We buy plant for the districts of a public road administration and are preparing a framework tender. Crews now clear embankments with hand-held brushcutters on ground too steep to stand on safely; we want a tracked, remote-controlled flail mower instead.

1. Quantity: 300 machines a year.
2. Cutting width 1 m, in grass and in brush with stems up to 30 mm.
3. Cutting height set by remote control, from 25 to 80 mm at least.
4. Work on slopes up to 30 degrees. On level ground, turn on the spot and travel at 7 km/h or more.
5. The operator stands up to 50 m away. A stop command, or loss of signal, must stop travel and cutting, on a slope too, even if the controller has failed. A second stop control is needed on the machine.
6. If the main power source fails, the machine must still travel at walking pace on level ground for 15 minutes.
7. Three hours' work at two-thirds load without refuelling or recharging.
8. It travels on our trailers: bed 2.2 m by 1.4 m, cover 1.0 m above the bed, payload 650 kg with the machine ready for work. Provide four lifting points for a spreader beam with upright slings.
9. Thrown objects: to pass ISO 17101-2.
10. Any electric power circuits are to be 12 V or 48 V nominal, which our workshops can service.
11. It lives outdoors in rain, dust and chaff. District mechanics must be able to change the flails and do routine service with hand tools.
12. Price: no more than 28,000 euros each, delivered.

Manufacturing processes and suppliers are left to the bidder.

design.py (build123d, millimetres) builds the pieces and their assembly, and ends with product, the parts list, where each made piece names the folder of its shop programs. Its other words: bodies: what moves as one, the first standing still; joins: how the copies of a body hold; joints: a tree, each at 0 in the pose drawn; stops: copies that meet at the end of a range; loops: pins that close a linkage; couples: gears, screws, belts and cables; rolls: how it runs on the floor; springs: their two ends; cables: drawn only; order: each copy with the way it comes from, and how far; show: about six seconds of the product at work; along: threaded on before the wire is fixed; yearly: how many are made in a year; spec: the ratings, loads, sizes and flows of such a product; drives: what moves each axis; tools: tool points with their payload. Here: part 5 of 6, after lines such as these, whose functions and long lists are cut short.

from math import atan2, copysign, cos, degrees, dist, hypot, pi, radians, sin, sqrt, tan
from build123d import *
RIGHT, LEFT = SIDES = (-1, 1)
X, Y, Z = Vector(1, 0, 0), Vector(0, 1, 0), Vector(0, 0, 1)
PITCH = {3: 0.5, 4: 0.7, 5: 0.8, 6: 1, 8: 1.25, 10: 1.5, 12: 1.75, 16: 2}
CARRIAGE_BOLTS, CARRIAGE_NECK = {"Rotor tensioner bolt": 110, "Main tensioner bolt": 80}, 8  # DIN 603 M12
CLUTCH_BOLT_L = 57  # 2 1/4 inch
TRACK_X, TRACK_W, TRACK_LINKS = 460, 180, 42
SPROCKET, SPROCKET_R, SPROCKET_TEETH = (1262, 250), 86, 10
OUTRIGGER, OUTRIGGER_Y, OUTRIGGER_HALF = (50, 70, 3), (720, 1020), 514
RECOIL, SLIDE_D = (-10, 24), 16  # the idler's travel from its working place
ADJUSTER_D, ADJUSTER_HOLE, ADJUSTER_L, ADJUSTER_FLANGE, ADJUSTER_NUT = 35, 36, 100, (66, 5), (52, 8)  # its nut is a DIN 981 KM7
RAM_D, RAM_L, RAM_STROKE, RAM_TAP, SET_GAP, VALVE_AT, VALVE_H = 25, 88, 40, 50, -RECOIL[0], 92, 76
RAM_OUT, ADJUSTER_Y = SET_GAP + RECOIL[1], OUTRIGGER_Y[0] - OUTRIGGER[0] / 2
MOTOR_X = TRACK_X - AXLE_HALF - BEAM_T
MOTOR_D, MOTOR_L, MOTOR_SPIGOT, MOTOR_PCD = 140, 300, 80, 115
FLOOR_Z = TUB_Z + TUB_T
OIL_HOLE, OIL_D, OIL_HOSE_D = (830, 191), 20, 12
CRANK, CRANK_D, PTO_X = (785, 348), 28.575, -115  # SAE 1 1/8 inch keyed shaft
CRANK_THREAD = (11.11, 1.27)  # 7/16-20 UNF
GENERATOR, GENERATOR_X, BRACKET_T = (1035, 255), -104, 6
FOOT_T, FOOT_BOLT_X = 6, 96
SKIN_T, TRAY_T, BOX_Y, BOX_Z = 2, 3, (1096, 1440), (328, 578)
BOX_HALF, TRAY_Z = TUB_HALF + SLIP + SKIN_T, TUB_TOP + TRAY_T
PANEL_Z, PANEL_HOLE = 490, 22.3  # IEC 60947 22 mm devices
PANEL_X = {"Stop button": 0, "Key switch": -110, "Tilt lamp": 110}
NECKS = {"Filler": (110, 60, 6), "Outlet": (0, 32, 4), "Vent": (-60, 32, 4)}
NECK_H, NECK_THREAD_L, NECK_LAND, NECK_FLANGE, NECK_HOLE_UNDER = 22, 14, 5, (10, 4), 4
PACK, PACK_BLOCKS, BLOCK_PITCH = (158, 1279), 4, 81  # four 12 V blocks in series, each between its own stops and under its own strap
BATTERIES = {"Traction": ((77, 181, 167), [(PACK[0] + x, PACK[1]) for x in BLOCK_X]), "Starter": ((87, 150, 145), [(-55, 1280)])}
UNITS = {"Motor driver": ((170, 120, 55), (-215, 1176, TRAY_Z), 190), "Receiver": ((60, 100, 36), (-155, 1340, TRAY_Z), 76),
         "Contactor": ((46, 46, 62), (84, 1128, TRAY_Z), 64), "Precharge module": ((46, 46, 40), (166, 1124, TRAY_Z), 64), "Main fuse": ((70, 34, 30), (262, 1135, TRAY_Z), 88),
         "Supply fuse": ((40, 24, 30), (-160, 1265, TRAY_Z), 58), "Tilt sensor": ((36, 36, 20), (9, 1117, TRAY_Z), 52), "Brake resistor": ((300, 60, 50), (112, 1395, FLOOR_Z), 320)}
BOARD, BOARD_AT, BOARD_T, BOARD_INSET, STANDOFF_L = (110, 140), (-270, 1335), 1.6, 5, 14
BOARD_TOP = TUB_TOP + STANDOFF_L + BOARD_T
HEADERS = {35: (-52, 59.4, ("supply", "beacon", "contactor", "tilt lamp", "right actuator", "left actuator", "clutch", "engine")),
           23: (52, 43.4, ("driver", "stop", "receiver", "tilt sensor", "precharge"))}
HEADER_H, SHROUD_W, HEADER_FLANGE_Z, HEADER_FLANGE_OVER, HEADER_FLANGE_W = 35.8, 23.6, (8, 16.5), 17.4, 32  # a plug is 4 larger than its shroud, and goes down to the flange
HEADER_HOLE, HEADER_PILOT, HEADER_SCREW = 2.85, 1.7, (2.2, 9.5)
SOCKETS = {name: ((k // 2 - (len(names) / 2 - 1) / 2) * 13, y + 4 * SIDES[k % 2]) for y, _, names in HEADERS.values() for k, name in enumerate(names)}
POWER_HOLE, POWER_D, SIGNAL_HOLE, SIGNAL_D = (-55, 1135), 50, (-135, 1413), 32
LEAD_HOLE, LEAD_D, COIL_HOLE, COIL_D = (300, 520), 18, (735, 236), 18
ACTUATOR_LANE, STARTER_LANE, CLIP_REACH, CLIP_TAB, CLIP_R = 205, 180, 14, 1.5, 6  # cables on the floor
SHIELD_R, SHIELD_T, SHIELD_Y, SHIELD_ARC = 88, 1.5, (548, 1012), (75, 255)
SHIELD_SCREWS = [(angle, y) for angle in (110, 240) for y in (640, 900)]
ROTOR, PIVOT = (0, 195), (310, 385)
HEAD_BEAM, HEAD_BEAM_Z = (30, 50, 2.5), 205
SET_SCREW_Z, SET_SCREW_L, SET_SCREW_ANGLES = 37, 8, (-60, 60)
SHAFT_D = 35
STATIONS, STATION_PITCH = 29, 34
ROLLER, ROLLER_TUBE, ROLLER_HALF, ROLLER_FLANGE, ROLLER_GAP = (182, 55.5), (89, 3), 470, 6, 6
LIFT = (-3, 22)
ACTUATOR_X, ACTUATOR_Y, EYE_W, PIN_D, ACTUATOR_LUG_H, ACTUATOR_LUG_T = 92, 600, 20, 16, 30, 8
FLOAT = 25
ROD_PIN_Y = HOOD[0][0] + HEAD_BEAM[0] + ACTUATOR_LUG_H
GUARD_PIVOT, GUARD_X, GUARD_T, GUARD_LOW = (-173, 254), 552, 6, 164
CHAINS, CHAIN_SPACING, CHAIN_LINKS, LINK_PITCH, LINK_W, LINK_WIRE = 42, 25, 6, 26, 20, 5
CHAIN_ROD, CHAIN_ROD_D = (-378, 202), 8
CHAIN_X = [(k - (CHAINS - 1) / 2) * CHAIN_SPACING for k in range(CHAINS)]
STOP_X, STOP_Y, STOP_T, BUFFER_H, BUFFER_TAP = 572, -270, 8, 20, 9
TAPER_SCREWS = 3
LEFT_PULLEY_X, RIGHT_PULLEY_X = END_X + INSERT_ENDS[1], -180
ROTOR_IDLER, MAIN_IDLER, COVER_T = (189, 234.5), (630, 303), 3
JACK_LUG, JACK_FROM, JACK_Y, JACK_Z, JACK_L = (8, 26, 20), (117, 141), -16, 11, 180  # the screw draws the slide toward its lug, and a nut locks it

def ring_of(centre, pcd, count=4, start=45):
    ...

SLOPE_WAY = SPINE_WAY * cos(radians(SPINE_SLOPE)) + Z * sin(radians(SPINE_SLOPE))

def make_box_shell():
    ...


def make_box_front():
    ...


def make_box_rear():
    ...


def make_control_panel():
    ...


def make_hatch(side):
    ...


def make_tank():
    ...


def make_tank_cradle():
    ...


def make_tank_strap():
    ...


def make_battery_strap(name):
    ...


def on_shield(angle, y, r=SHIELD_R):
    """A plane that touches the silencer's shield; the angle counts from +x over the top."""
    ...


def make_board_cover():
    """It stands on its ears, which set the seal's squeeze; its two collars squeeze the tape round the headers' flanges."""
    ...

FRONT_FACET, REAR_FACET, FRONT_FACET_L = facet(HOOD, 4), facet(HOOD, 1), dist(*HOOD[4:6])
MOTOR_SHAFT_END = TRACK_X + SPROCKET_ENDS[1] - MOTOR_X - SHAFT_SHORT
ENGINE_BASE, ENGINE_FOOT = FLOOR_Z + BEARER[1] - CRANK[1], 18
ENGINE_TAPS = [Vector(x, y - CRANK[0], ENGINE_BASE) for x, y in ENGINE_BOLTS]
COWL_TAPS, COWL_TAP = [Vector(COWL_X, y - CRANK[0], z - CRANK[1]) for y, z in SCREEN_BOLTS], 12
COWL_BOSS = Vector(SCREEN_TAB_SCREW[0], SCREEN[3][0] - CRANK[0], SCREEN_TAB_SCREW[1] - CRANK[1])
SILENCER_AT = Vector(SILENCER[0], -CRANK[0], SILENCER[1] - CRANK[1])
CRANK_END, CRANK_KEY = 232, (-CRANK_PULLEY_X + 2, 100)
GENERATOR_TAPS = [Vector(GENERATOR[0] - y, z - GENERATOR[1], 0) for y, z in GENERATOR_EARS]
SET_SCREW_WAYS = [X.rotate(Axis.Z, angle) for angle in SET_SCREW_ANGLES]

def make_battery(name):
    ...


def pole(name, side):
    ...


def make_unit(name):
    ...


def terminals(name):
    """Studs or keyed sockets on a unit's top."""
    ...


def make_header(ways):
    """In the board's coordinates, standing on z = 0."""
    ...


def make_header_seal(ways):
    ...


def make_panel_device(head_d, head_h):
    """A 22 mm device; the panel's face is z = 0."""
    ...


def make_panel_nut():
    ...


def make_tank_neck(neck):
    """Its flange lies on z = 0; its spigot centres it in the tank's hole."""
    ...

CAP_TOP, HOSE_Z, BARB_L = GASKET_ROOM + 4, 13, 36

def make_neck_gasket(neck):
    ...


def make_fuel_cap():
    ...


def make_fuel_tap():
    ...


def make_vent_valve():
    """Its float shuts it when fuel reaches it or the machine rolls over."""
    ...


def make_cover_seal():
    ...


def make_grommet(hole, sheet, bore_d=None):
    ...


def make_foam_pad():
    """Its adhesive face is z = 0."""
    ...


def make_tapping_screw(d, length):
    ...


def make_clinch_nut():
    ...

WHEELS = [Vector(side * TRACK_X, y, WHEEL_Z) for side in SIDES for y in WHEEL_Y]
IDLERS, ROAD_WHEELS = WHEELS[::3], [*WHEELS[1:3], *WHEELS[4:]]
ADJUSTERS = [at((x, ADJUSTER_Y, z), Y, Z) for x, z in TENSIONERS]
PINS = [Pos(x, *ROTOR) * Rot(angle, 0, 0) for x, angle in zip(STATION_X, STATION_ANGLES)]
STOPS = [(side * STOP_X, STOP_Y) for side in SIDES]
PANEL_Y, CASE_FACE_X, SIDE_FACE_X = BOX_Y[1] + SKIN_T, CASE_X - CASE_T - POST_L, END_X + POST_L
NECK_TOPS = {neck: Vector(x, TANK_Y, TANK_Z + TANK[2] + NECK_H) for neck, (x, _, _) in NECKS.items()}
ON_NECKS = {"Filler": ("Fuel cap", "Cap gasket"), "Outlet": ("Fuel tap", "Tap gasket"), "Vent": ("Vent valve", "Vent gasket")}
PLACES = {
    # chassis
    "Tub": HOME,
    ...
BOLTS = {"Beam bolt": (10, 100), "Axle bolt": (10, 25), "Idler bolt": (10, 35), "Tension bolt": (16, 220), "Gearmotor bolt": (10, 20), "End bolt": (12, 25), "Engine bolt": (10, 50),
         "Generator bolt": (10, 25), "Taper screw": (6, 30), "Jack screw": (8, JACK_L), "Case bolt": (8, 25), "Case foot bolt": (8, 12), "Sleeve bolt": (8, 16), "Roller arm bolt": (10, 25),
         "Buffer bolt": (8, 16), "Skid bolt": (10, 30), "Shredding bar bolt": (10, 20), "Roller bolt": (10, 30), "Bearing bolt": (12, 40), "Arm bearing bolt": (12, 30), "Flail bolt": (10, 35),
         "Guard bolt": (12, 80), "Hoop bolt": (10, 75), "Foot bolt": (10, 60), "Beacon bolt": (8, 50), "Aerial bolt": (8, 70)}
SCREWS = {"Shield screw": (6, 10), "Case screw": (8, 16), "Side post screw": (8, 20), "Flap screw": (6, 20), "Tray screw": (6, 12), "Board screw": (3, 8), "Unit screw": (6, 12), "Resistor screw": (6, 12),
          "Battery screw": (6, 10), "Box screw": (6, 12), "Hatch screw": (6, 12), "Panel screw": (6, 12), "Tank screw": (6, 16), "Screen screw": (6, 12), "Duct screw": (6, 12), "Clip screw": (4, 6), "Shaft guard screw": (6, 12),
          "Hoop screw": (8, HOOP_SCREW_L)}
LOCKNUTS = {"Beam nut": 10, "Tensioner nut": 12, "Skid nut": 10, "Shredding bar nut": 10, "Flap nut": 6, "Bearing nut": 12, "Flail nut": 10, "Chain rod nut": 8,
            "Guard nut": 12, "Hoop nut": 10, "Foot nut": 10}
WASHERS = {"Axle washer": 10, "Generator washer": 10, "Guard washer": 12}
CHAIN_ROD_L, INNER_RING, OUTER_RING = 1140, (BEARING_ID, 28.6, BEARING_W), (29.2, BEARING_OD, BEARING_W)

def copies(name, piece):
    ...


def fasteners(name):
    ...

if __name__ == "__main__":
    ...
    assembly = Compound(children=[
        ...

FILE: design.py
        *copies("Header 35", make_header(35)),  # Header 35
        *copies("Header 23", make_header(23)),  # Header 23
        *copies("Header seal 35", make_header_seal(35)),  # Header seal 35
        *copies("Header seal 23", make_header_seal(23)),  # Header seal 23
        *copies("Header screw", make_tapping_screw(*HEADER_SCREW)),  # Header screw
        *copies("Board cover", make_board_cover()),  # Board cover
        *copies("Cover seal", make_cover_seal()),  # Cover seal
        *copies("Motor driver", make_unit("Motor driver")),  # Motor driver
        *copies("Receiver", make_unit("Receiver")),  # Receiver
        *copies("Contactor", make_unit("Contactor")),  # Contactor
        *copies("Precharge module", make_unit("Precharge module")),  # Precharge module
        *copies("Main fuse", make_unit("Main fuse")),  # Main fuse
        *copies("Supply fuse", make_unit("Supply fuse")),  # Supply fuse
        *copies("Tilt sensor", make_unit("Tilt sensor")),  # Tilt sensor
        *copies("Brake resistor", make_unit("Brake resistor")),  # Brake resistor
        *fasteners("Resistor screw"),  # Resistor screw
        *fasteners("Unit screw"),  # Unit screw
        *copies("Traction battery", make_battery("Traction")),  # Traction battery
        *copies("Traction battery strap", make_battery_strap("Traction")),  # Traction battery strap
        *copies("Starter battery", make_battery("Starter")),  # Starter battery
        *copies("Starter battery strap", make_battery_strap("Starter")),  # Starter battery strap
        *fasteners("Battery screw"),  # Battery screw
        *copies("Box shell", make_box_shell()),  # Box shell
        *copies("Box front", make_box_front()),  # Box front
        *copies("Box rear", make_box_rear()),  # Box rear
        *fasteners("Box screw"),  # Box screw
        *copies("Lead grommet", make_grommet(LEAD_D, SKIN_T)),  # Lead grommet
        *copies("Clinch nut", make_clinch_nut()),  # Clinch nut
        *copies("Screen clinch nut", make_clinch_nut()),  # Screen clinch nut
        *copies("Right hatch", make_hatch(RIGHT)),  # Right hatch
        *copies("Left hatch", make_hatch(LEFT)),  # Left hatch
        *fasteners("Hatch screw"),  # Hatch screw
        *copies("Control panel", make_control_panel()),  # Control panel
        *fasteners("Panel screw"),  # Panel screw
        *copies("Stop button", make_panel_device(40, 28)),  # Stop button
        *copies("Key switch", make_panel_device(24, 20)),  # Key switch
        *copies("Tilt lamp", make_panel_device(28, 20)),  # Tilt lamp
        *copies("Panel nut", make_panel_nut()),  # Panel nut
        *copies("Tank cradle", make_tank_cradle()),  # Tank cradle
        *copies("Tank", make_tank()),  # Tank
        *copies("Filler neck", make_tank_neck("Filler")),  # Filler neck
        *copies("Outlet neck", make_tank_neck("Outlet")),  # Outlet neck
        *copies("Vent neck", make_tank_neck("Vent")),  # Vent neck
        *copies("Tank strap", make_tank_strap()),  # Tank strap
        *copies("Foam pad", make_foam_pad()),  # Foam pad
        *fasteners("Tank screw"),  # Tank screw
        *copies("Fuel cap", make_fuel_cap()),  # Fuel cap
        *copies("Cap gasket", make_neck_gasket("Filler")),  # Cap gasket
        *copies("Fuel tap", make_fuel_tap()),  # Fuel tap
        *copies("Tap gasket", make_neck_gasket("Outlet")),  # Tap gasket
        *copies("Vent valve", make_vent_valve()),  # Vent valve
        *copies("Vent gasket", make_neck_gasket("Vent")),  # Vent gasket
    ])


# ---------------------------------------------------------------- the product

def named(name, *numbers):
    """The copies of a piece: those numbered, or all."""
    return [f"{name}-{k}" for k in numbers or range(1, len(PLACES[name]) + 1)]


def every(*names):
    return [copy for name in names for copy in named(name)]


def half_of(side, *names):
    """The copies on one side, of pieces whose right-hand copies come first."""
    return [copy for name in names for k, copy in enumerate(named(name)) if (2 * k >= len(PLACES[name])) == (side == LEFT)]


def made(material, finish, *names):
    return {name: {"folder": name.lower().replace(" ", "_"), "material": material, "finish": finish} for name in names}


def unit(title, finish, grams, material="mild steel S235", **more):
    return {"bought": title, "finish": finish, "material": material, "grams": grams, **more}


def female(d, starts, way, depth, pitch=None):
    return [{"male": False, "d": d, "pitch": pitch or PITCH[d], "from": list(Vector(start)), "to": list(Vector(start) + way * depth)} for start in starts]


def male(d, start, way, length, pitch=None):
    return [{**thread, "male": True} for thread in female(d, [start], way, length, pitch)]


DARK, LIGHT, BLACK = "#55575a paint", "#b4b6b8 paint", "#1c1c1e paint"
S235, S355, DC01, C45, ALLOY = "mild steel S235", "structural steel S355", "steel DC01", "steel C45", "aluminium A380"
ENGINE_NAME = "V-twin petrol engine 999 cm3 26 kW at 3600 rpm, with electronic governor (0 to 5 V, from 1500 rpm), electric start, automatic choke, fuel pump, fuel cut-off solenoid, air cleaner and silencer"
GEARMOTOR_NAME = "geared brushless motor 48 V 1200 W at 2000 rpm, interior magnets, to 7100 rpm by field weakening, 32:1, with encoder, thermistor and spring brake"
CLUTCH_NAME = "electromagnetic clutch with brake 12 V 60 W 270 N m, three SPA grooves"
GENERATOR_NAME = "generator 56 V 3000 W with rectifier, regulator and pulley"
ACTUATOR_NAME = "linear actuator 12 V 60 W 4000 N 5 mm/s, self-locking screw, stroke 100, with end switches and potentiometer"
GAS_SPRING_NAME = "gas spring 1000 N, stroke 120, with eyes"
BEARING_NAME = "round flanged bearing unit, 35 bore, sealed, locked by two set screws"
TENSIONER_NAME = "flat idler pulley 125 x 50, on sealed ball bearings and a hollow stud"
ADJUSTER_NAME = f"grease cylinder for track adjustment, ram {RAM_D}, stroke {RAM_STROKE}, 400 bar, body threaded M35 x 1.5"
NECK_UNITS = {"Filler": ("sealing screw cap for petrol, S60 x 6, with NBR gasket and tether", 45), "Outlet": ("fuel tap on a cap nut GL 32, with NBR gasket, for 8 mm hose", 25),
              "Vent": ("roll-over vent valve on a cap nut GL 32, with NBR gasket, for 8 mm hose", 30)}
PANEL_THREAD = [{"male": True, "d": 22, "pitch": 1.5, "from": [0, 0, 0], "to": [0, 0, -16]}]

PIECES = {
    **made(S235, "#38393b paint", "Tub", "Front wall", "Rear wall", "Outrigger", "Track plate", "Engine bearer", "Generator bracket", "Tray", "Tray rib", "Battery stop", "Pack stop",
           "Floor lug", "Motor collar", "Outrigger crush tube", "Cross member", "Case lug"),
    **made(S235, DARK, "Nose plate", "Nose beam", "Actuator lug", "Post", "Wheel hub", "Hoop top", "Hoop slant", "Hoop upright", "Hoop eye", "Hoop pad", "Case back", "Jack lug",
           "Hood", "Head beam", "Lift arm", "Right end plate", "Left end plate", "Roller bracket", "Roller arm", "Guard stop", "Guard foot", "Skid plate", "Skid tongue", "Roller tube", "Roller hub",
           "Apron", "Guard bracket", "Guard boss", "Middle bracket", "Push bar", "Tank cradle", "Short crush tube", "Long crush tube", "Post crush tube", "Screen tab", "Middle shaft guard", "Side shaft guard"),
    **made(S355, "#38393b paint", "Slide rail"),
    **made(S355, DARK, "Tension fork", "Hood liner", "Skid shoe", "Shredding bar"),
    **made(S355, BLACK, "Rotor tube", "Right journal", "Left journal", "Flail lug"),
    **made(S235, LIGHT, "Track beam", "Spine", "Cage foot", "Right front rail", "Left front rail", "Right side bow", "Left side bow", "Roof bar", "Rear rail", "Rear spine"),
    **made(DC01, LIGHT, "Name plate"),
    **made(DC01, DARK, "Wheel disc", "Case band", "Case nose", "Case face", "Case boss", "Generator guard", "Side band", "Side face", "Box shell", "Box front", "Box rear", "Control panel",
           "Screen band", "Screen side", "Screen lap", "Screen back", "Screen duct", "Duct side", "Duct door"),
    **made(DC01, "#7a7c7f paint", "Right hatch", "Left hatch"),
    **made(DC01, BLACK, "Silencer shield", "Shield end", "Bearing cap", "Screen handle"),
    **made(S235, BLACK, "Tank strap", "Traction battery strap", "Starter battery strap"),
    **made(S235, "zinc steel", "End washer", "Flap strip", "Idler slide", "Idler spacer", "Slot cover", "Spring seat"),
    **made(DC01, "zinc steel", "Roller shim"),
    **made(C45, "zinc steel", "Axle", "Idler axle", "Slide bush", "Cross shaft", "Pivot sleeve", "Actuator pin", "Roller pin", "Guard bush"),
    **made("free-cutting steel 11SMnPb30", "zinc steel", "Case post"),
    **made("cast iron", "blackened steel", "Pulley", "Crank pulley"),
    **made("ductile iron", DARK, "Sprocket"),
    **made("phosphor bronze", "bronze", "Pivot bush"),
    **made("spring steel", BLACK, "Tension spring"),
    **made("alloy steel 42CrMo4", "zinc steel", "Flail", "Flail bush"),
    **made("rubber NR", "black rubber", "Rear flap"),
    **made("HDPE", "#2a2a2c plastic", "Tank"),
    **made("PC-ABS", "#2a2a2c plastic", "Board cover"),
    **made("FR4", "green", "Control board"),
    **{name: {"bought": f"ISO4017 M{d}x{length}"} for name, (d, length) in BOLTS.items()},
    **{name: {"bought": f"ISO7380 M{d}x{length}"} for name, (d, length) in SCREWS.items()},
    **{name: {"bought": f"ISO7040 M{d}"} for name, d in LOCKNUTS.items()},
    **{name: {"bought": f"ISO7089 M{d}"} for name, d in WASHERS.items()},
    **{f"{where} bearing {ring} ring": unit("ball bearing 6204-2RS, sealed, 20 x 47 x 14", "steel", grams, "bearing steel 100Cr6") for where in ("Wheel", "Roller") for ring, grams in (("inner", 34), ("outer", 72))},
    "Track adjuster": unit(ADJUSTER_NAME, "zinc steel", 540, C45, threads=male(ADJUSTER_D, (0, 0, OUTRIGGER[0] - 4), Z, ADJUSTER_L - OUTRIGGER[0] + 4, 1.5) + female(10, [(ADJUSTER_D / 2, 0, VALVE_AT)], -X, 14, 1)),
    "Adjuster ram": unit(ADJUSTER_NAME, "chrome", 260, C45, threads=female(16, [(0, 0, 0)], Z, RAM_TAP)),
    "Adjuster nut": unit("slotted locknut DIN 981 KM7, M35 x 1.5", "zinc steel", 60, C45, threads=female(ADJUSTER_D, [(0, 0, 0)], Z, ADJUSTER_NUT[1], 1.5)),
    "Grease valve": unit("track adjuster's fill and release valve M10 x 1, long, with a DIN 71412 nipple", "zinc steel", 80, C45, threads=male(10, (0, 0, 0), -Z, 11, 1)),
    **{name: unit("woven steel wire cloth, aperture 1.6, wire 0.5, cut from the roll", DARK, grams) for name, grams in (("Band cloth", 170), ("Side cloth", 70))},
    **{f"Header {ways}": unit(f"AMPSEAL vertical board header, {ways} ways, 17 A a pin", "black plastic", ways + 10, "PBT-GF30 V0") for ways in HEADERS},
    "Header screw": {"bought": "TAPPING {}x{}".format(*HEADER_SCREW)},
    "Chain rod": {"bought": f"ROD M{CHAIN_ROD_D}x{CHAIN_ROD_L}"},
    "Set screw": {"bought": f"ISO4026 M8x{SET_SCREW_L}"},
    "Guard screw": {"bought": "ISO10642 M8x16"},
    "Jack nut": {"bought": "ISO4032 M8"},
    **{name: unit(f"cup square bolt DIN 603 M12 x {length}, class 8.8", "zinc steel", length + 20, C45, threads=male(12, (0, 0, -length), Z, 30)) for name, length in CARRIAGE_BOLTS.items()},
    "Clutch bolt": unit("hexagon bolt 7/16-20 UNF x 2 1/4 inch, fully threaded, grade 8", "zinc steel", 55, C45, threads=male(CRANK_THREAD[0], (0, 0, 0), -Z, CLUTCH_BOLT_L, CRANK_THREAD[1])),
    "Taper bush": unit("split taper bush QD SD, 35 bore, keyway 10", "blackened steel", 700, C45),
    **{name: {"bought": "CLINCH M6"} for name in PLACES if name.lower().endswith("clinch nut")},
    "Lock washer": unit("wedge-locking washer pair DIN 25201 for M12", "zinc steel", 3, C45),
    "Foam pad": unit("self-adhesive EPDM foam pad 80 x 30 x 6", "black rubber", 2, "foam"),
    **{name: unit("self-adhesive closed-cell EPDM foam tape 6 x 3", "black rubber", 2, "foam") for name in ("Cover seal", "Header seal 35", "Header seal 23")},
    "Cable clip": unit("cable clip for 6 to 8 mm, M4", "black plastic", 2, "PA6"),
    "Tube plug": unit("ribbed plug for 22 mm tube", "black plastic", 3, "TPE"),
    "Standoff": {"bought": f"STANDOFF M3x{STANDOFF_L}"},
    "Pin clip": {"bought": "DIN6799 12"},
    "Circlip": unit("circlip DIN 472 47 x 1.75", "blackened steel", 7, "spring steel", flexible=True),
    "Sprocket key": unit("parallel key DIN 6885 A 8 x 7 x 36", "steel", 15, C45),
    "Pulley key": unit("parallel key DIN 6885 A 10 x 8 x 45", "steel", 27, C45),
    "Crank key": unit("parallel key 6.35 x 6.35 x 100", "steel", 31, C45),
    "Track": unit("rubber track 180 x 60 x 42, with steel cords and core bars", "black rubber", 18000, "rubber NR"),
    "Chain": unit("welded link chain 5 mm, 6 links", "zinc steel", 72),
    "Main belt": unit("banded cogged V-belt 3 x XPA 1482", "black rubber", 610, "rubber CR"),
    "Rotor belt": unit("banded cogged V-belt 3 x XPA 1307", "black rubber", 540, "rubber CR"),
    "Generator belt": unit("cogged V-belt XPA 882", "black rubber", 100, "rubber CR"),
    "Gearmotor": unit(GEARMOTOR_NAME, BLACK, 16000, ALLOY, threads=female(10, [(*p, 0) for p in ring_of((0, 0), MOTOR_PCD)], -Z, 22)),
    "Gearmotor shaft": unit(GEARMOTOR_NAME, "steel", 1500, C45, threads=female(12, [(0, 0, MOTOR_SHAFT_END)], -Z, 28)),
    "Engine": unit(ENGINE_NAME, "#707275 paint", 43000, ALLOY, threads=female(10, ENGINE_TAPS, Z, ENGINE_FOOT)),
    "Rocker cover": unit(ENGINE_NAME, "aluminium", 450, ALLOY),
    "Engine cowl": unit(ENGINE_NAME, "#2a2a2c paint", 9000, DC01, threads=female(6, COWL_TAPS, -X, COWL_TAP) + female(6, [COWL_BOSS], Y, COWL_TAP)),
    "Silencer": unit(ENGINE_NAME, BLACK, 4500, threads=[thread for spot in SHIELD_SCREWS for seat in [on_shield(*spot, SHIELD_R - 0.25)] for thread in female(6, [SILENCER_AT + seat.origin], -seat.z_dir, 12)]),
    "Tail pipe": unit(ENGINE_NAME, "chrome", 150, "stainless steel 304"),
    "Crankshaft": unit(ENGINE_NAME, "steel", 1900, C45, threads=female(CRANK_THREAD[0], [(0, 0, CRANK_END)], -Z, 28, CRANK_THREAD[1])),
    "Clutch coil": unit(CLUTCH_NAME, BLACK, 1500),
    "Clutch rotor": unit(CLUTCH_NAME, "zinc steel", 1500),
    "Clutch sheave": unit(CLUTCH_NAME, "zinc steel", 3500),
    "Generator": unit(GENERATOR_NAME, "aluminium", 7700, ALLOY, threads=female(10, GENERATOR_TAPS, -Z, 18)),
    "Generator rotor": unit(GENERATOR_NAME, "steel", 800),
    "Actuator": unit(ACTUATOR_NAME, "aluminium", 2700, ALLOY),
    "Actuator rod": unit(ACTUATOR_NAME, "chrome", 600, "stainless steel 304"),
    "Gas spring": unit(GAS_SPRING_NAME, BLACK, 450),
    "Gas spring rod": unit(GAS_SPRING_NAME, "chrome", 250, C45),
    "Bearing housing": unit(BEARING_NAME, BLACK, 1400, "cast iron"),
    "Bearing insert": unit(BEARING_NAME, "steel", 450, "bearing steel 100Cr6", threads=[thread for way in SET_SCREW_WAYS for thread in female(8, [way * SHAFT_D / 2 + Z * SET_SCREW_Z], way, 7.5)]),
    "Belt tensioner stud": unit(TENSIONER_NAME, "zinc steel", 115),
    "Belt tensioner roller": unit(TENSIONER_NAME, "zinc steel", 1500),
    "Buffer": unit("rubber-metal buffer 30 x 20, M8 both ends", "black rubber", 35, "rubber NR", threads=female(8, [(0, 0, 0)], Z, BUFFER_TAP) + female(8, [(0, 0, BUFFER_H)], -Z, BUFFER_TAP)),
    "Traction battery": unit("sealed lead-acid battery 12 V 20 Ah, 181 x 77 x 167", "black plastic", 6000, "ABS"),
    "Starter battery": unit("sealed lead-acid battery 12 V 14 Ah", "black plastic", 4500, "ABS"),
    "Motor driver": unit("dual brushless motor driver 48 V 2 x 80 A, IP65, with field weakening, brake outputs, brake chopper, link voltage monitor, and a 12 V safe-torque-off input that also cuts the brake outputs", "aluminium", 1600, ALLOY),
    "Brake resistor": unit("aluminium-clad brake resistor 1.8 ohm, 1800 W for a minute, IP65, with thermostat", "aluminium", 1900, ALLOY),
    "Receiver": unit("radio receiver 12 V 2 W, 2.4 GHz, IP67, with two monitored stop relays 3 A", "black plastic", 250, "PA6-GF30"),
    "Contactor": unit("contactor 48 V 200 A, coil 12 V 4 W, with auxiliary contact", "black plastic", 400, "PBT-GF30 V0"),
    "Precharge module": unit("precharge relay 60 V 10 A with resistor 22 ohm 50 W and fuse 5 A, coil 12 V 1.2 W", "black plastic", 150, "PBT-GF30 V0"),
    "Main fuse": unit("fuse holder with fuse 80 V 100 A", "black plastic", 120, "PBT-GF30 V0"),
    "Supply fuse": unit("fuse holder with blade fuse 32 V 20 A", "black plastic", 30, "PBT-GF30 V0"),
    "Tilt sensor": unit("two-axis tilt sensor 12 V 0.3 W", "black plastic", 60, "PA6-GF30"),
    "Stop button": unit("emergency stop switch 22 mm, two break contacts, 12 V 6 A", "red plastic", 60, "PA6", threads=PANEL_THREAD),
    "Key switch": unit("ignition key switch 22 mm, 12 V 20 A", "black plastic", 60, "PA6", threads=PANEL_THREAD),
    "Tilt lamp": unit("LED indicator lamp 22 mm, 12 V 0.3 W", "green plastic", 25, "PA6", threads=PANEL_THREAD),
    "Panel nut": unit("panel nut M22 x 1.5", "black plastic", 4, "PA6-GF30", threads=female(22, [(0, 0, 0)], Z, 6, 1.5)),
    "Beacon": unit("low LED beacon 12 V 6 W", "#e8731c plastic", 150, "PC", threads=female(8, [(0, 0, 0)], Z, 14)),
    "Aerial": unit("puck aerial 2.4 GHz", "black plastic", 60, "ASA", threads=female(8, [(0, 0, 0)], Z, 14)),
    **{ON_NECKS[neck][0]: unit(title, "black plastic", grams, "acetal (POM)", threads=female(NECKS[neck][1], [(0, 0, 0)], -Z, NECK_THREAD_L, NECKS[neck][2])) for neck, (title, grams) in NECK_UNITS.items()},
    **{ON_NECKS[neck][1]: unit(title, "black rubber", 2, "rubber NBR") for neck, (title, _) in NECK_UNITS.items()},
    **{f"{neck} neck": unit(f"spin-weld tank neck, HDPE, male thread {d} x {pitch}", "#2a2a2c plastic", 30 if neck == "Filler" else 14, "HDPE", threads=male(d, (0, 0, NECK_H), -Z, NECK_THREAD_L + 2, pitch)) for neck, (_, d, pitch) in NECKS.items()},
    **{f"{name} grommet": unit(f"cable grommet, hole {d}", "black rubber", grams, "rubber EPDM") for name, d, grams in (("Power", POWER_D, 4), ("Signal", SIGNAL_D, 3), ("Lead", LEAD_D, 1), ("Coil", COIL_D, 1), ("Oil", OIL_D, 1))},
}

SIDE_NAMES = {RIGHT: "right", LEFT: "left"}
WHEEL_NAMES = [f"{SIDE_NAMES[side]} {which} wheel" for side in SIDES for which in ("front", "middle", "rear")]
FLAIL_NAMES = [f"flail {k + 1}" for k in range(2 * STATIONS)]
both_ends = lambda name, k: named(name, 2 * k + 1, 2 * k + 2)

BODIES = {
    "frame": every("Tub"),
    **{f"{word} sprocket": [*half_of(side, "Gearmotor shaft", "Sprocket key", "Sprocket"), *named("End washer", k + 1), *named("Lock washer", k + 1), *named("End bolt", k + 1)] for k, (side, word) in enumerate(SIDE_NAMES.items())},
    **{f"{word} adjuster": half_of(side, "Adjuster ram", "Spring seat", "Tension bolt") for side, word in SIDE_NAMES.items()},
    **{f"{word} tensioner": [*half_of(side, "Idler axle", "Slide bush", "Idler bolt", "Tension fork"), *both_ends("Wheel bearing inner ring", 3 * k)]
       for k, (side, word) in enumerate(SIDE_NAMES.items())},
    **{name: [*named("Wheel hub", k + 1), *both_ends("Wheel disc", k), *both_ends("Wheel bearing outer ring", k), *both_ends("Circlip", k)] for k, name in enumerate(WHEEL_NAMES)},
    "crank": [*every("Crankshaft", "Crank key", "Crank pulley", "Clutch rotor", "Clutch sheave", "Clutch bolt"), "End washer-3"],
    "generator": every("Generator rotor"),
    "head": [*every("Hood", "Hood liner", "Right end plate", "Left end plate", "Head beam", "Lift arm", "Pivot bush", "Roller bracket", "Guard stop", "Buffer", "Buffer bolt", "Skid plate", "Skid tongue", "Skid shoe", "Skid bolt", "Skid nut",
                    "Shredding bar", "Shredding bar bolt", "Shredding bar nut", "Middle shaft guard", "Side shaft guard", "Shaft guard screw", "Hood clinch nut",
                    "Rear flap", "Flap strip", "Flap screw", "Flap nut", "Roller bearing inner ring", "Roller pin", "Roller bolt", "Roller arm", "Roller shim", "Roller arm bolt",
                    "Bearing housing", "Bearing bolt", "Bearing nut", "Arm bearing bolt", "Bearing cap", "Guard bush", "Guard bolt", "Guard washer", "Guard nut", "Rotor belt",
                    "Idler spacer", "Slot cover", "Rotor tensioner bolt", "Side post screw", "Side band", "Side face", "Actuator lug"),
             "Idler slide-1", "Belt tensioner stud-1", "Tensioner nut-1", "Jack lug-1", "Jack screw-1", "Jack nut-1", *named("Lock washer", 3, 4, 5, 6), "Actuator pin-6", "Pin clip-6", *named("Case post", 6, 7), *named("Case screw", 9, 10)],
    "cross shaft": [*every("Cross shaft"), *named("Pulley", 1, 2), *named("Pulley key", 1, 2), *named("Taper bush", 1, 2), *named("Taper screw")[:2 * TAPER_SCREWS], *named("Bearing insert", 3, 4), *named("Set screw", 5, 6, 7, 8)],
    "rotor": [*every("Rotor tube", "Right journal", "Left journal", "Flail lug", "Flail bush", "Flail bolt", "Flail nut"), "Pulley-3", "Pulley key-3", "Taper bush-3", *named("Taper screw")[2 * TAPER_SCREWS:],
              *named("Bearing insert", 1, 2), *named("Set screw", 1, 2, 3, 4)],
    "rotor belt roller": named("Belt tensioner roller", 1),
    "main belt roller": named("Belt tensioner roller", 2),
    "roller": every("Roller tube", "Roller hub", "Roller bearing outer ring"),
    "chain guard": every("Apron", "Guard bracket", "Guard boss", "Guard foot", "Middle bracket", "Push bar", "Tube plug", "Chain rod", "Chain rod nut"),
    **{f"{word} guard screw": half_of(side, "Guard screw") for side, word in SIDE_NAMES.items()},
    **{f"{word} actuator": half_of(side, "Actuator") for side, word in SIDE_NAMES.items()},
    **{f"{word} ram": half_of(side, "Actuator rod") for side, word in SIDE_NAMES.items()},
    **{f"{word} float": [f"Actuator pin-{k + 4}", f"Pin clip-{k + 4}"] for k, word in enumerate(SIDE_NAMES.values())},
    "gas spring": every("Gas spring"),
    "gas spring rod": every("Gas spring rod"),
    **{name: named("Flail", k + 1) for k, name in enumerate(FLAIL_NAMES)},
    **{f"chain {k + 1}": named("Chain", k + 1) for k in range(CHAINS)},
}


def joined(how, first, *others):
    """One copy with every copy of the others, or copy by copy if both are lists."""
    if isinstance(first, list):
        return [[a, b, how] for a, b in zip(first, others[0], strict=True)]
    return [[first, copy, how] for other in others for copy in (other if isinstance(other, list) else named(other))]


twice = lambda names: [name for name in names for _ in SIDES]
STRAPS = every("Tank strap", "Traction battery strap", "Starter battery strap")
TANK_NECKS = every(*(f"{neck} neck" for neck in NECKS))
pads_of = lambda k: named("Foam pad")[3 * k:3 * k + 3]
AXLES = ["Idler axle-1", "Axle-1", "Axle-2", "Idler axle-2", "Axle-3", "Axle-4"]

JOINS = [  # all welds in steel are MAG fillets, stitched on thin sheet; those of the crush tubes, motor collars and skid tongues are dressed flush
    *joined("weld", "Tub-1", "Front wall", "Rear wall", "Outrigger", "Nose plate", "Engine bearer", "Generator bracket", "Post", "Floor lug", "Motor collar", "Cross member", "Case lug"),
    *joined("weld", "Cross member-1", "Track plate"),
    *joined("weld", "Outrigger-1", "Track plate", "Slide rail", named("Outrigger crush tube", 1, 3)), *joined("weld", "Outrigger-2", "Track plate", "Slide rail", named("Outrigger crush tube", 2, 4)),
    *joined("weld", every("Track plate"), every("Motor collar")), *joined("weld", every("Post"), every("Post crush tube")), *joined("weld", "Engine bearer-1", "Floor lug"),
    *joined("press", "Tub-1", named("Tub clinch nut")[:10]), *joined("press", "Rear wall-1", named("Tub clinch nut")[10:]),
    *joined("weld", "Nose beam-1", "Nose plate", named("Short crush tube", 1, 2)), *joined("weld", "Front wall-1", "Nose plate", "Floor lug"),
    *joined("weld", twice(every("Wheel hub")), every("Wheel disc")),
    *joined("press", twice(every("Wheel hub")), every("Wheel bearing outer ring")),
    *joined("press", twice(AXLES), every("Wheel bearing inner ring")),
    *joined("weld", "Hood-1", "Hood liner", "Right end plate", "Left end plate", "Head beam", "Lift arm", "Roller bracket"),
    *joined("weld", "Head beam-1", "Right end plate", "Left end plate", "Lift arm", "Roller bracket", "Actuator lug"),
    *joined("weld", every("Right end plate", "Left end plate"), every("Guard stop")), *joined("weld", "Left end plate-1", ["Jack lug-1"]),
    *joined("weld", every("Skid plate"), every("Skid shoe")), *joined("weld", every("Skid plate"), every("Skid tongue")),
    *joined("press", every("Lift arm"), every("Pivot bush")),
    *joined("weld", "Roller tube-1", "Roller hub"),
    *joined("press", every("Roller hub"), every("Roller bearing outer ring")),
    *joined("press", every("Roller pin"), every("Roller bearing inner ring")),
    *joined("weld", "Rotor tube-1", "Right journal", "Left journal", "Flail lug"),
    *joined("press", "Hood-1", "Hood clinch nut"), *joined("press", "Push bar-1", "Tube plug"),
    *joined("clamp", every("Taper bush"), ["Cross shaft-1", "Cross shaft-1", "Left journal-1"]),  # its screws draw the slit bush into the taper, which shuts it on the shaft
    *joined("weld", "Case back-1", "Case band", "Generator guard", ["Jack lug-2"]), *joined("weld", "Silencer shield-1", "Shield end"),
    *joined("weld", "Apron-1", "Guard bracket", "Middle bracket"), *joined("weld", "Push bar-1", "Guard bracket", "Middle bracket"), *joined("weld", every("Guard bracket"), every("Guard foot")),
    *joined("weld", every("Guard bracket"), every("Guard boss")),
    *joined("weld", "Case face-1", "Case boss"), *joined("weld", "Side face-1", "Side band"),
    *joined("weld", "Hoop top-1", "Hoop slant", "Spine", "Rear spine", named("Short crush tube", 3), "Long crush tube"),
    *joined("weld", every("Hoop upright"), every("Hoop slant")), *joined("weld", every("Hoop upright"), every("Hoop eye")), *joined("weld", every("Hoop upright"), every("Hoop pad")),
    *joined("weld", every("Hoop upright"), every("Right front rail", "Left front rail")), *joined("weld", "Rear rail-1", "Hoop upright", "Rear spine"),
    *joined("weld", every("Spine"), every("Cage foot")), *joined("weld", every("Spine"), every("Right front rail", "Left front rail")),
    *joined("weld", every("Spine"), every("Right side bow", "Left side bow")), *joined("weld", every("Right front rail", "Left front rail"), every("Right side bow", "Left side bow")),
    *joined("weld", "Roof bar-1", "Spine"), *joined("weld", "Name plate-1", "Spine"),
    *joined("weld", "Screen band-1", "Screen side", "Screen handle", "Screen tab"), *joined("weld", "Screen side-2", "Screen lap"), *joined("weld", "Screen duct-1", "Duct side", "Screen back"),
    *joined("weld", "Screen band-1", "Band cloth"), *joined("weld", every("Screen side"), every("Side cloth")),  # spot-welded
    *joined("weld", "Box shell-1", "Box front", "Box rear"),
    *joined("press", "Box shell-1", named("Clinch nut")[:12]), *joined("press", "Box rear-1", named("Clinch nut")[12:]), *joined("press", "Duct side-1", "Screen clinch nut"),
    *joined("weld", "Tray-1", "Tray rib", "Battery stop", "Pack stop"), *joined("press", "Tray-1", "Standoff", "Tray clinch nut"),
    *[join for k, strap in enumerate(STRAPS) for join in joined("glue", strap, pads_of(k))], *joined("glue", "Tank cradle-1", pads_of(len(STRAPS))),
    *joined("solder", "Control board-1", "Header 35", "Header 23"), *joined("glue", "Board cover-1", "Cover seal"), *joined("glue", every("Header 35", "Header 23"), every("Header seal 35", "Header seal 23")),
    *joined("weld", "Tank-1", TANK_NECKS),  # spin-welded
]


def hinge(name, on, spot, x=0, **more):
    """A joint about x; the body that it moves has its name."""
    return {"name": name, "type": "hinge", "on": on, "moves": name, "at": [x, *spot], "axis": [1, 0, 0], **more}


GUARD_SWING, SCREW_OUT = 56, 7 * 360
ON_RAMS = {f"{word} float.slide": 0 for word in SIDE_NAMES.values()}  # the head's weight keeps the front of its slots on the actuators' pins

JOINTS = [
    *[hinge(f"{word} sprocket", "frame", SPROCKET, side * TRACK_X) for side, word in SIDE_NAMES.items()],
    *[{"name": f"{word} adjuster", "type": "slide", "on": "frame", "moves": f"{word} adjuster", "at": list(place.position), "axis": [0, 1, 0], "range": [RAM_OUT - RAM_STROKE, RECOIL[1]], "holds_by": "load"}
      for word, place in zip(SIDE_NAMES.values(), ADJUSTERS)],
    *[{"name": f"{word} tensioner", "type": "slide", "on": f"{word} adjuster", "moves": f"{word} tensioner", "at": list(centre), "axis": [0, 1, 0], "range": list(RECOIL)} for word, centre in zip(SIDE_NAMES.values(), IDLERS)],
    *[hinge(name, f"{name.split()[0]} tensioner" if "front" in name else "frame", (centre.Y, centre.Z), centre.X) for name, centre in zip(WHEEL_NAMES, WHEELS)],
    hinge("crank", "frame", CRANK, PTO_X),
    hinge("generator", "frame", GENERATOR, GENERATOR_X),
    hinge("head", "frame", PIVOT, axis=[-1, 0, 0], range=list(LIFT), after=ON_RAMS),
    hinge("cross shaft", "head", PIVOT),
    hinge("rotor", "head", ROTOR),
    hinge("rotor belt roller", "head", ROTOR_IDLER, LEFT_PULLEY_X),
    hinge("main belt roller", "frame", MAIN_IDLER, RIGHT_PULLEY_X),
    hinge("roller", "head", ROLLER),
    *[{"name": f"{word} guard screw", "type": "screw", "on": "head", "moves": f"{word} guard screw", "at": [*spot, GUARD_LOW], "axis": [0, 0, 1], "pitch": PITCH[8], "range": [0, SCREW_OUT], "comes_out": True}
      for word, spot in zip(SIDE_NAMES.values(), STOPS)],
    hinge("chain guard", "head", GUARD_PIVOT, axis=[-1, 0, 0], range=[0, GUARD_SWING], holds_by="hand", after={f"{word} guard screw": SCREW_OUT for word in SIDE_NAMES.values()}),
    *[hinge(f"{word} actuator", "frame", (ACTUATOR_Y, HEAD_BEAM_Z), side * ACTUATOR_X) for side, word in SIDE_NAMES.items()],
    *[{"name": f"{word} ram", "type": "slide", "on": f"{word} actuator", "moves": f"{word} ram", "at": [side * ACTUATOR_X, ROD_PIN_Y + 100, HEAD_BEAM_Z], "axis": [0, -1, 0]} for side, word in SIDE_NAMES.items()],
    *[{"name": f"{word} float", "type": "turn-slide", "on": "head", "moves": f"{word} float", "at": [side * ACTUATOR_X, ROD_PIN_Y, HEAD_BEAM_Z], "axis": [0, 1, 0], "about": [1, 0, 0], "range": [0, FLOAT], "holds_by": "load"}
      for side, word in SIDE_NAMES.items()],
    hinge("gas spring", "frame", (ACTUATOR_Y, HEAD_BEAM_Z)),
    {"name": "gas spring rod", "type": "slide", "on": "gas spring", "moves": "gas spring rod", "at": [0, ROD_PIN_Y + 120, HEAD_BEAM_Z], "axis": [0, -1, 0]},
    *[hinge(name, "rotor", (place.position.Y, place.position.Z), place.position.X, slack=True) for name, place in zip(FLAIL_NAMES, 2 * PLACES["Flail bush"])],
    *[hinge(f"chain {k + 1}", "chain guard", CHAIN_ROD, x, slack=True) for k, x in enumerate(CHAIN_X)],
]


def put(names, way=Z, travel=60, **more):
    return [{"put": names, "from": list(Vector(way)), "travel": travel, **more}]


def fit(names, travel=40, back=1):
    """Each copy comes along its own axis; those with the same way go in together."""
    steps = {}
    for copy in names:
        name, _, number = copy.rpartition("-")
        way = Plane(PLACES[name][int(number) - 1]).z_dir * back
        steps.setdefault((name, *(round(v, 4) for v in way)), []).append(copy)
    return [step for (name, *way), some in steps.items() for step in put(some, way, {**BOLTS, **SCREWS}.get(name, (0, travel - 2))[1] + 2)]


def led(names, *path):
    """Pieces that go in round a corner; the path runs from their place outward."""
    return [{"put": names, "path": [list(Vector(move)) for move in path]}]


def group(name, first, *steps):
    return [{"group": name, "steps": [{"put": first}, *(step for some in steps for step in some)]}]


def sideways(*names, travel=60):
    """Pieces that come from their own side of the machine."""
    return [step for name in names for side in SIDES for step in put(half_of(side, name), side * X, travel)]


def padded(k, travel):
    """A strap gets its pads, and comes down over what it holds."""
    return group(f"strap {k + 1}", [STRAPS[k]], fit(pads_of(k), 10)) + put([f"@strap {k + 1}"], Z, travel)


def wound(*names):
    return [{"put": [copy], "in_place": "wound"} for copy in every(*names)]


def idler(k, way, *spacer):
    """A belt's idler on its slide and carriage bolt, and the screw that draws it."""
    screw = Plane(PLACES["Jack screw"][k - 1]).z_dir
    return [*group(f"jack {k}", [f"Jack screw-{k}"], put([f"Jack nut-{k}"], -screw, JACK_L), put([f"Idler slide-{k}"], -screw, 80)), *put([f"@jack {k}"], way, 110), *[step for copy in spacer for step in put([copy], way, 110)],
            *put([f"Belt tensioner stud-{k}", f"Belt tensioner roller-{k}"], way, 110), *fit([f"Tensioner nut-{k}"], 28)]


def battery_in(k, copy):
    """A battery and its strap slide in from the rear."""
    return [*group(f"battery {k - 1}", [copy], padded(k, 180)), *put([f"@battery {k - 1}"], Y, 270)]


def wheel(k):
    bearing = lambda end: put([f"Wheel bearing {ring} ring-{2 * k + 1 + (end > 0)}" for ring in ("inner", "outer")], end * X, 40)
    return group(WHEEL_NAMES[k], named("Wheel hub", k + 1), fit(both_ends("Wheel disc", k), 30), bearing(-1), fit(named("Circlip", 2 * k + 1), 25), put([AXLES[k]], X, 130), bearing(1), fit(named("Circlip", 2 * k + 2), 25))


def radially(k):
    """Outward from the rotor at a flail station."""
    return Plane(PINS[k % STATIONS]).z_dir


def keys(name, *numbers):
    return [step for k in numbers for step in put(named(name, k), Plane(PLACES[name][k - 1]).x_dir, 8)]


ORDER = [
    # 1. chassis
    {"put": ["Tub-1"]},
    *put(every("Outrigger", "Cross member"), -Z), *put(every("Outrigger crush tube"), Z, 80), *sideways("Motor collar", "Track plate", travel=130), *put(every("Slide rail"), -Z),
    *put(every("Rear wall"), Y), *fit(named("Tub clinch nut", 9, 10), 10), *fit(named("Tub clinch nut", *range(1, 9), 11, 12, 13), 10), *put(every("Engine bearer")), *put(every("Generator bracket", "Case lug")), *put(every("Floor lug")),
    *put(every("Front wall"), -Z, 90), *put(every("Nose plate"), Z, 100), *put(every("Nose beam"), Z, 100), *put(named("Short crush tube", 1, 2)), *put(every("Post"), Z, 220),
    *put(every("Post crush tube"), Y, 60),
    *fit(every("Cable clip", "Clip screw", "Brake resistor", "Resistor screw")), *fit(every("Oil grommet"), 10),
    *[step for side, word in SIDE_NAMES.items() for step in group(f"{word} fork", half_of(side, "Tension fork"), fit(half_of(side, "Tension bolt")), fit(half_of(side, "Tension spring"), 210),
                                                                   put(half_of(side, "Spring seat"), Y, 70), put(half_of(side, "Track adjuster", "Adjuster ram"), Y))
      + led([f"@{word} fork"], Y * -124, X * side * 200)], *fit(every("Adjuster nut"), 52),
    # 2. track motors, generator and engine
    *[step for side in SIDES for step in led(half_of(side, "Gearmotor", "Gearmotor shaft"), X * -side * 165, Z * 200)], *fit(every("Gearmotor bolt")),
    *led(every("Generator", "Generator rotor"), X * 50, Z * 200), *put(every("Generator washer"), -X, 65), *put(every("Generator bolt"), -X, 65),
    *[step for side in SIDES for step in put(half_of(side, "Actuator", "Actuator rod"), Z, 60)], *fit(named("Actuator pin", 1, 2), 45),
    *put(every("Gas spring", "Gas spring rod")), *fit(named("Actuator pin", 3), 45), *put(named("Pin clip", 1, 2, 3), Z, 25),
    *put(every("Engine", "Rocker cover", "Engine cowl", "Silencer", "Tail pipe", "Crankshaft"), Z, 600), *fit(every("Engine bolt")),
    *group("duct", every("Duct side"), put(every("Screen duct"), -X), fit(every("Screen clinch nut"), 10), put(every("Screen back"), -X)), *put(["@duct"], X, 300), *fit(every("Duct screw")),
    *keys("Crank key", 1), *fit(every("Crank pulley"), 110), *wound("Generator belt"),
    *group("case", every("Case back"), put(every("Case band"), -X), put(every("Generator guard"), X), put(["Jack lug-2"], -X), fit(named("Case post", 3, 4, 5)), fit(named("Case screw", 1, 2, 3)), fit(every("Coil grommet"), 10),
           fit(every("Main tensioner bolt"), 82), idler(2, -X)),
    *led(["@case"], X * -32, Z * 35, X * -88, Y * -140, X * -300), *led(every("Case foot bolt"), X * -120, Z * 100, X * -300), *fit(named("Case post", 1, 2)), *fit(every("Case bolt")),
    *put(every("Clutch coil", "Clutch rotor", "Clutch sheave"), -X, 120), *fit(["End washer-3", "Clutch bolt-1"], 60),
    # 3. head
    *group("head", every("Hood"),
           put(every("Hood liner"), FRONT_FACET.z_dir), put(every("Head beam"), Y), put(every("Lift arm"), (0, 1, 1)), put(every("Actuator lug"), Y), put(every("Roller bracket"), Y),
           put(every("Right end plate"), -X), put(every("Left end plate"), X), put(["Jack lug-1"], X), sideways("Guard stop"), fit(every("Pivot bush", "Buffer", "Buffer bolt"), 20),
           fit(every("Hood clinch nut"), 10), put(every("Shredding bar"), REAR_FACET.z_dir), fit(every("Shredding bar bolt", "Shredding bar nut")),
           fit(named("Case post", 6, 7)), fit(every("Side post screw")), put(every("Slot cover"), -X, 12), fit(every("Rotor tensioner bolt"), 112), idler(1, X, "Idler spacer-1"),
           put(["Bearing housing-3", "Bearing insert-3"], X), fit(named("Lock washer", 3, 4, 5, 6)), put(every("Arm bearing bolt"), X, 60), put(["Bearing housing-4", "Bearing insert-4"], -X), put(named("Bearing bolt")[8:], -X, 75), fit(named("Bearing nut")[8:]),
           group("rotor", every("Rotor tube"), fit(every("Right journal", "Left journal")),
                 *[put(named("Flail lug", k + 1, k + 1 + STATIONS), radially(k), 30) for k in range(STATIONS)],
                 *[group(f"flail pair {k + 1}", named("Flail bush", k + 1), put(named("Flail", k + 1), -X, 12), put(named("Flail", k + 1 + STATIONS), X, 12)) + put([f"@flail pair {k + 1}"], radially(k), 45)
                   + led(named("Flail bolt", k + 1), X * 37, X.cross(radially(k)) * 130) + led(named("Flail nut", k + 1), X * -17, X.cross(radially(k)) * 130) for k in range(STATIONS)]),
           put(["@rotor"], -Z, 400), *[put([f"Bearing housing-{k + 1}", f"Bearing insert-{k + 1}"], side * X, 90) for k, side in enumerate(SIDES)],
           fit(named("Bearing bolt")[4:8]),
           *[led(named("Bearing bolt", k + 1), X * 41, Y * way * 16, Z * -260) + led(named("Bearing nut", k + 5), X * -17.5, Y * way * 16, Z * -260) for k, way in enumerate((1, -1, -1, 1))],
           fit(named("Set screw", 1, 2, 3, 4), 12), fit(every("Bearing cap") + named("Bearing nut")[:4]),
           group("roller", every("Roller tube"), fit(every("Roller hub")), *[put(half_of(side, "Roller bearing inner ring", "Roller bearing outer ring"), side * X, 20) for side in SIDES], fit(every("Roller pin")),
                 sideways("Roller arm"), fit(every("Roller bolt"))),
           put(["@roller"], (0, 0.3, -1), 140), *[put([copy], Y, 32) for copy in every("Roller shim")], fit(every("Roller arm bolt")),
           put(every("Rear flap"), Y), put(every("Flap strip"), Y), fit(every("Flap screw")), led(every("Flap nut"), Y * -15, X * -34, Y * -76, Z * -260),
           *[group(f"{word} skid", half_of(side, "Skid shoe"), put(half_of(side, "Skid plate")), put(half_of(side, "Skid tongue"), -side * X)) + put([f"@{word} skid"], -Z, 140) for side, word in SIDE_NAMES.items()], fit(every("Skid bolt", "Skid nut"), 20),
           group("chain guard", every("Apron"), put(every("Middle bracket")), sideways("Guard bracket", "Guard boss", "Guard foot"), put(every("Push bar"), X, 1130), fit(every("Tube plug"), 15), put(every("Chain"), -Z, 30), put(every("Chain rod"), X, 1150),
                 fit(every("Chain rod nut")), fit(every("Guard bush"), 40, -1)),
           put(["@chain guard"], -Y, 250), fit(every("Guard bolt", "Guard washer", "Guard nut", "Guard screw"), 25)),
    *put(["@head"], -Y, 250), *fit(every("Pivot sleeve", "Sleeve bolt"), 30), *fit(named("Actuator pin", 4, 5), 45), *fit(named("Actuator pin", 6), 45), *put(named("Pin clip", 4, 5, 6), Z, 25),
    # 4. cross shaft, belts and cases; a pulley hangs 9 loose on its shaft until its bush goes in, which with the idler set back lets the belt over the rims
    *put(every("Cross shaft"), X, 880), *fit(named("Set screw", 5, 6, 7, 8), 12), *keys("Pulley key", 1, 2, 3), *fit(every("Pulley"), 90), *wound("Main belt", "Rotor belt"), *fit(every("Taper bush", "Taper screw"), 55),
    *led(every("Middle shaft guard"), (0, 10, 8), (0, -14, 8), (0, -60, 160)), *put(every("Side shaft guard"), Z, 120), *fit(every("Shaft guard screw")),
    *put(every("Case nose"), -X, 20), *group("case lid", every("Case face"), put(every("Case boss"), -X)), *led(["@case lid"], X * -15, Z * 38, X * -300),
    *group("side case", every("Side face"), put(every("Side band"), -X)), *put(["@side case"], X, 110), *fit(named("Case screw")[3:]),
    # 5. running gear; the tracks go on with the adjusters' rams home, and are then pumped tight
    *keys("Sprocket key", 1, 2), *fit([*every("Sprocket"), *named("End washer", 1, 2), *named("Lock washer", 1, 2), *named("End bolt", 1, 2)], 50),
    *[step for k, name in enumerate(WHEEL_NAMES) for step in wheel(k) + put([f"@{name}"], Z if "middle" in name else -Z, 170)],
    *fit(every("Grease valve"), 15), *sideways("Track beam"), *fit(every("Beam bolt", "Beam nut", "Axle washer", "Axle bolt", "Slide bush", "Idler bolt"), 20), *wound("Track"),
    # 6. electrics, rear body and tank
    *group("tray", every("Tray"), put(every("Tray rib"), -Z), put(every("Battery stop", "Pack stop")), fit(every("Standoff"), 20, -1), fit(every("Tray clinch nut"), 10), fit(every("Power grommet", "Signal grommet")),
           group("board", every("Control board"), put(every("Header 35", "Header 23")), fit(every("Header screw"), 12), put(every("Header seal 35", "Header seal 23"))), put(["@board"]), fit(every("Board screw")),
           group("board cover", every("Board cover"), put(every("Cover seal"), -Z, 10)), put(["@board cover"]), fit(every(*(name for name in UNITS if name != "Brake resistor"), "Unit screw")),
           *[battery_in(k, copy) for k, copy in enumerate(every("Traction battery", "Starter battery"), 2)], fit(every("Battery screw"))),
    *put(["@tray"], Z, 100), *fit(every("Tray screw")),
    *group("box", every("Box shell"), put(every("Box front"), -Y), put(every("Box rear"), Y), fit(every("Clinch nut", "Lead grommet"), 10)), *put(["@box"], Z, 260), *fit(every("Box screw")),
    *group("panel", every("Control panel"), fit(every(*PANEL_X, "Panel nut"), 50)), *put(["@panel"], Y), *put(every("Right hatch"), -X, 8), *put(every("Left hatch"), X, 8), *fit(every("Panel screw", "Hatch screw")),
    *put(every("Tank cradle")), *fit(pads_of(len(STRAPS)), 10), *group("tank", every("Tank"), fit(TANK_NECKS, 10)), *put(["@tank"], Z, 180), *padded(0, 260), *padded(1, 260), *fit(every("Tank screw")),
    *[step for names in ON_NECKS.values() for step in put(every(*names))],
    # 7. shield, cage, and the screen and its duct's door, which come off the finished machine the same way
    *group("shield", every("Silencer shield"), put(every("Shield end"), Y)), *put(["@shield"], on_shield(sum(SHIELD_ARC) / 2, 0).z_dir, 240), *fit(every("Shield screw")),
    *group("cage", every("Hoop top"), put(named("Short crush tube", 3)), put(every("Long crush tube"), Y, 70), sideways("Hoop slant"), put(every("Hoop upright"), -Z), put(every("Hoop eye"), Y), sideways("Hoop pad"),
           put(every("Rear rail"), Y), put(every("Rear spine")), put(every("Roof bar")), sideways("Spine"), put(every("Cage foot"), -Z),
           *[group(f"{word} rail", every(f"{word.title()} front rail"), put(every(f"{word.title()} side bow"))) + put([f"@{word} rail"], side * X) for side, word in SIDE_NAMES.items()], put(every("Name plate"), X.cross(SLOPE_WAY)),
           fit(every("Beacon", "Beacon bolt", "Aerial", "Aerial bolt"))),
    *put(["@cage"], Z, 420), *fit(every("Hoop bolt", "Hoop nut", "Hoop screw", "Foot bolt"), 20),
    *[step for side in SIDES for step in led(half_of(side, "Foot nut"), Z * -16, X * -side * FOOT_BOLT_X, Y * -200)],
    *group("screen", every("Screen band"), put(every("Band cloth"), X, 160), *[group(f"screen wall {k}", named("Screen side", k), put(named("Side cloth", k), -way * X)) + put([f"@screen wall {k}"], way * X) for k, way in enumerate(SIDES, 1)],
           put(every("Screen lap"), X), put(every("Screen handle")), put(every("Screen tab"), -Y)),
    *led(["@screen"], Y * -20, Z * 200, Y * -20, Z * 220), *led(every("Duct door"), X * 8, Z * 100, X * 200), *fit(every("Screen screw")),
]


def cable(d, *corners, finish="black rubber", ends_on="frame"):
    """Straight runs between the corners, with bends of more than three diameters' radius."""
    spots = [Vector(corner) for corner in corners]
    ways = [(b - a).normalized() for a, b in zip(spots, spots[1:])]
    through = [(spots[0], ways[0])]
    for spot, before, after in zip(spots[1:], ways, ways[1:]):
        reach = 3.2 * d * tan(radians(before.get_angle(after) / 2))
        through += [(spot - before * reach, before), (spot + after * reach, after)]
    return {"d": d, "finish": finish, "through": [*(["frame", list(spot), list(way)] for spot, way in through), [ends_on, list(spots[-1]), list(ways[-1])]]}


def up(start, z):
    """From a terminal straight up to a height."""
    return [start, (start.X, start.Y, z)]


def down(z, end):
    return up(end, z)[::-1]


def through(hole, offset, *heights):
    return [(hole[0] + offset[0], hole[1] + offset[1], z) for z in heights]


stud = lambda name, k: Vector(*UNITS[name][1]) + terminals(name)[k]
battery = lambda name, side, k=0: Vector(*BATTERIES[name][1][k], TRAY_Z) + pole(name, side)
socket = lambda name: Vector(*BOARD_AT, BOARD_TOP + HEADER_H) + Vector(*SOCKETS[name])
to_panel = lambda name, y, x=0: [(PANEL_X[name] + x, y, PANEL_Z), (PANEL_X[name] + x, PANEL_Y - 42, PANEL_Z)]
along_hoop = lambda y: [(425, y, 700), (436, y, 766), (360, y, 843)]
off_neck = lambda neck: [NECK_TOPS[neck] + Vector(0, -reach, HOSE_Z) for reach in (BARB_L, 120)]
RED, ON_FLOOR, BOX_CEILING = "#b02018 plastic", FLOOR_Z + CLIP_R, BOX_Z[1] - 16

# Rails
#   48 V: traction battery 20 Ah and generator 56 V 54 A; fuse 100 A, contactor, motor driver; 16 mm2; 60 A rated, 80 A peak
#         before the contactor closes, the precharge module fills the driver's 4.7 mF through 22 ohm: 2.5 A at most, for 0.5 s; 1.5 mm2
#         above 57.5 V the driver's chopper puts what the motors return into the brake resistor, 32 A; 4 mm2
#   12 V: starter battery 14 Ah, charged by the engine's 20 A coil through the starter's cable; fuse 20 A beside the battery, key switch, board; 2.5 mm2; 17 A at most
#         on the board, a 3 A fuse feeds the stop loop, 2 A; one of 1.5 A feeds beacon, tilt lamp, receiver and tilt sensor, 0.75 A
#    5 V: regulator on the board, 0.1 A, for the controller and the actuators' potentiometers
# Loads and inputs
#   track motors, 30 A rated and 40 A peak each, with their brakes, encoders and thermistors: motor driver, one hybrid cable each
#   starter 120 A: 16 mm2 from the starter battery; its solenoid, the ignition, the oil switch, the governor's speed input and the feed of governor, choke and fuel cut-off: board, engine cable
#   lift actuators, 5 A each, with potentiometers: two reversing relays each on the board, one cable each
#   clutch 5 A: a relay on the board, closed with the engine at idle; contactor coil 0.35 A, precharge relay 0.1 A, beacon 0.5 A, tilt lamp: one MOSFET each; one cable each
#   receiver, tilt sensor, motor driver's speed inputs and link voltage, contactor's auxiliary contact (it reports a weld): the board's controller, one cable each; aerial: coaxial cable to the receiver
#   stop loop: 12 V, its fuse, the stop button, and the receiver's two stop relays in series (four cores of its cable), which open on the transmitter's stop or on loss of signal.
#         It alone feeds the contactor, the relays, the fuel cut-off and the driver's enable. So without the controller it drops all drives and earths the ignition,
#         and the spring brakes close even while the motors keep the driver alive on a descent
CABLES = [
    cable(8, *up(battery("Traction", LEFT, PACK_BLOCKS - 1), BOX_CEILING), *down(BOX_CEILING, stud("Main fuse", 1)), finish=RED),
    *[cable(3, battery("Traction", LEFT, k) + Z * 1.5, battery("Traction", RIGHT, k + 1) + Z * 1.5, finish=RED) for k in range(PACK_BLOCKS - 1)],  # flat insulated links
    cable(4, *up(stud("Main fuse", 0), 430), *down(430, stud("Precharge module", 2)), finish=RED),
    cable(4, *up(stud("Precharge module", 0), 445), (135, 1140, 445), (84, 1140, 445), *down(445, stud("Contactor", 0)), finish=RED),
    cable(8, *up(stud("Main fuse", 0), 460), *down(460, stud("Contactor", 2)), finish=RED),
    cable(8, *up(stud("Contactor", 0), 455), (5, 1160, 455), (-170, 1160, 455), *down(455, stud("Motor driver", 2)), finish=RED),
    cable(8, *up(battery("Traction", RIGHT), BOX_CEILING), *down(BOX_CEILING, stud("Motor driver", 1))),
    cable(8, (-50, GENERATOR[0] + 30, 325), *through(POWER_HOLE, (5, -14), 325, 490), *down(490, stud("Contactor", 2)), finish=RED),
    cable(8, (-70, GENERATOR[0] + 30, 325), *through(POWER_HOLE, (-15, -4), 325, 506), *down(506, stud("Motor driver", 1))),
    *[cable(12, (side * (MOTOR_X - 235), SPROCKET[0], 328), (POWER_HOLE[0] + 7 * side, SPROCKET[0], 305), *through(POWER_HOLE, (7 * side, 10), 305, z), *down(z, stud("Motor driver", k)))
      for side, z, k in ((RIGHT, 469, 4), (LEFT, 485, 3))],
    cable(8, *up(stud("Brake resistor", 0), 262), *through(POWER_HOLE, (0, -3), 262, 448), *down(448, stud("Motor driver", 5))),
    cable(8, *up(battery("Starter", RIGHT), 545), *through(POWER_HOLE, (-5, -14), 545, 280), *[(STARTER_LANE, y, ON_FLOOR) for y in (1150, 700)],
          (106, 634, 265), (106, 634, 328), finish=RED),
    cable(8, *up(battery("Starter", LEFT), 545), *through(POWER_HOLE, (15, -4), 545, 320), (95, 1123, 320), (95, 927, 345)),
    cable(4, *up(battery("Starter", RIGHT), 535), *down(535, stud("Supply fuse", 1)), finish=RED),
    cable(4, *up(stud("Supply fuse", 0), PANEL_Z + 20), (-114, 1340, PANEL_Z + 20), *to_panel("Key switch", 1372, -4), finish=RED),
    cable(4, *up(socket("supply") - X * 2.5, PANEL_Z + 10), *to_panel("Key switch", 1380, 4), finish=RED),
    cable(4, *up(battery("Starter", LEFT), 532), *down(532, socket("supply") + X * 2.5)),
    cable(5, *up(socket("stop"), PANEL_Z - 14), (-40, 1376, PANEL_Z - 14), *to_panel("Stop button", 1376)),
    cable(4, *up(socket("tilt lamp"), 462), (-200, 1383, 462), (PANEL_X["Tilt lamp"], 1383, 462), *to_panel("Tilt lamp", 1383)),
    cable(4, *up(socket("contactor"), 478), (-125, 1172, 478), (-5, 1172, 478), *down(478, stud("Contactor", 1))),
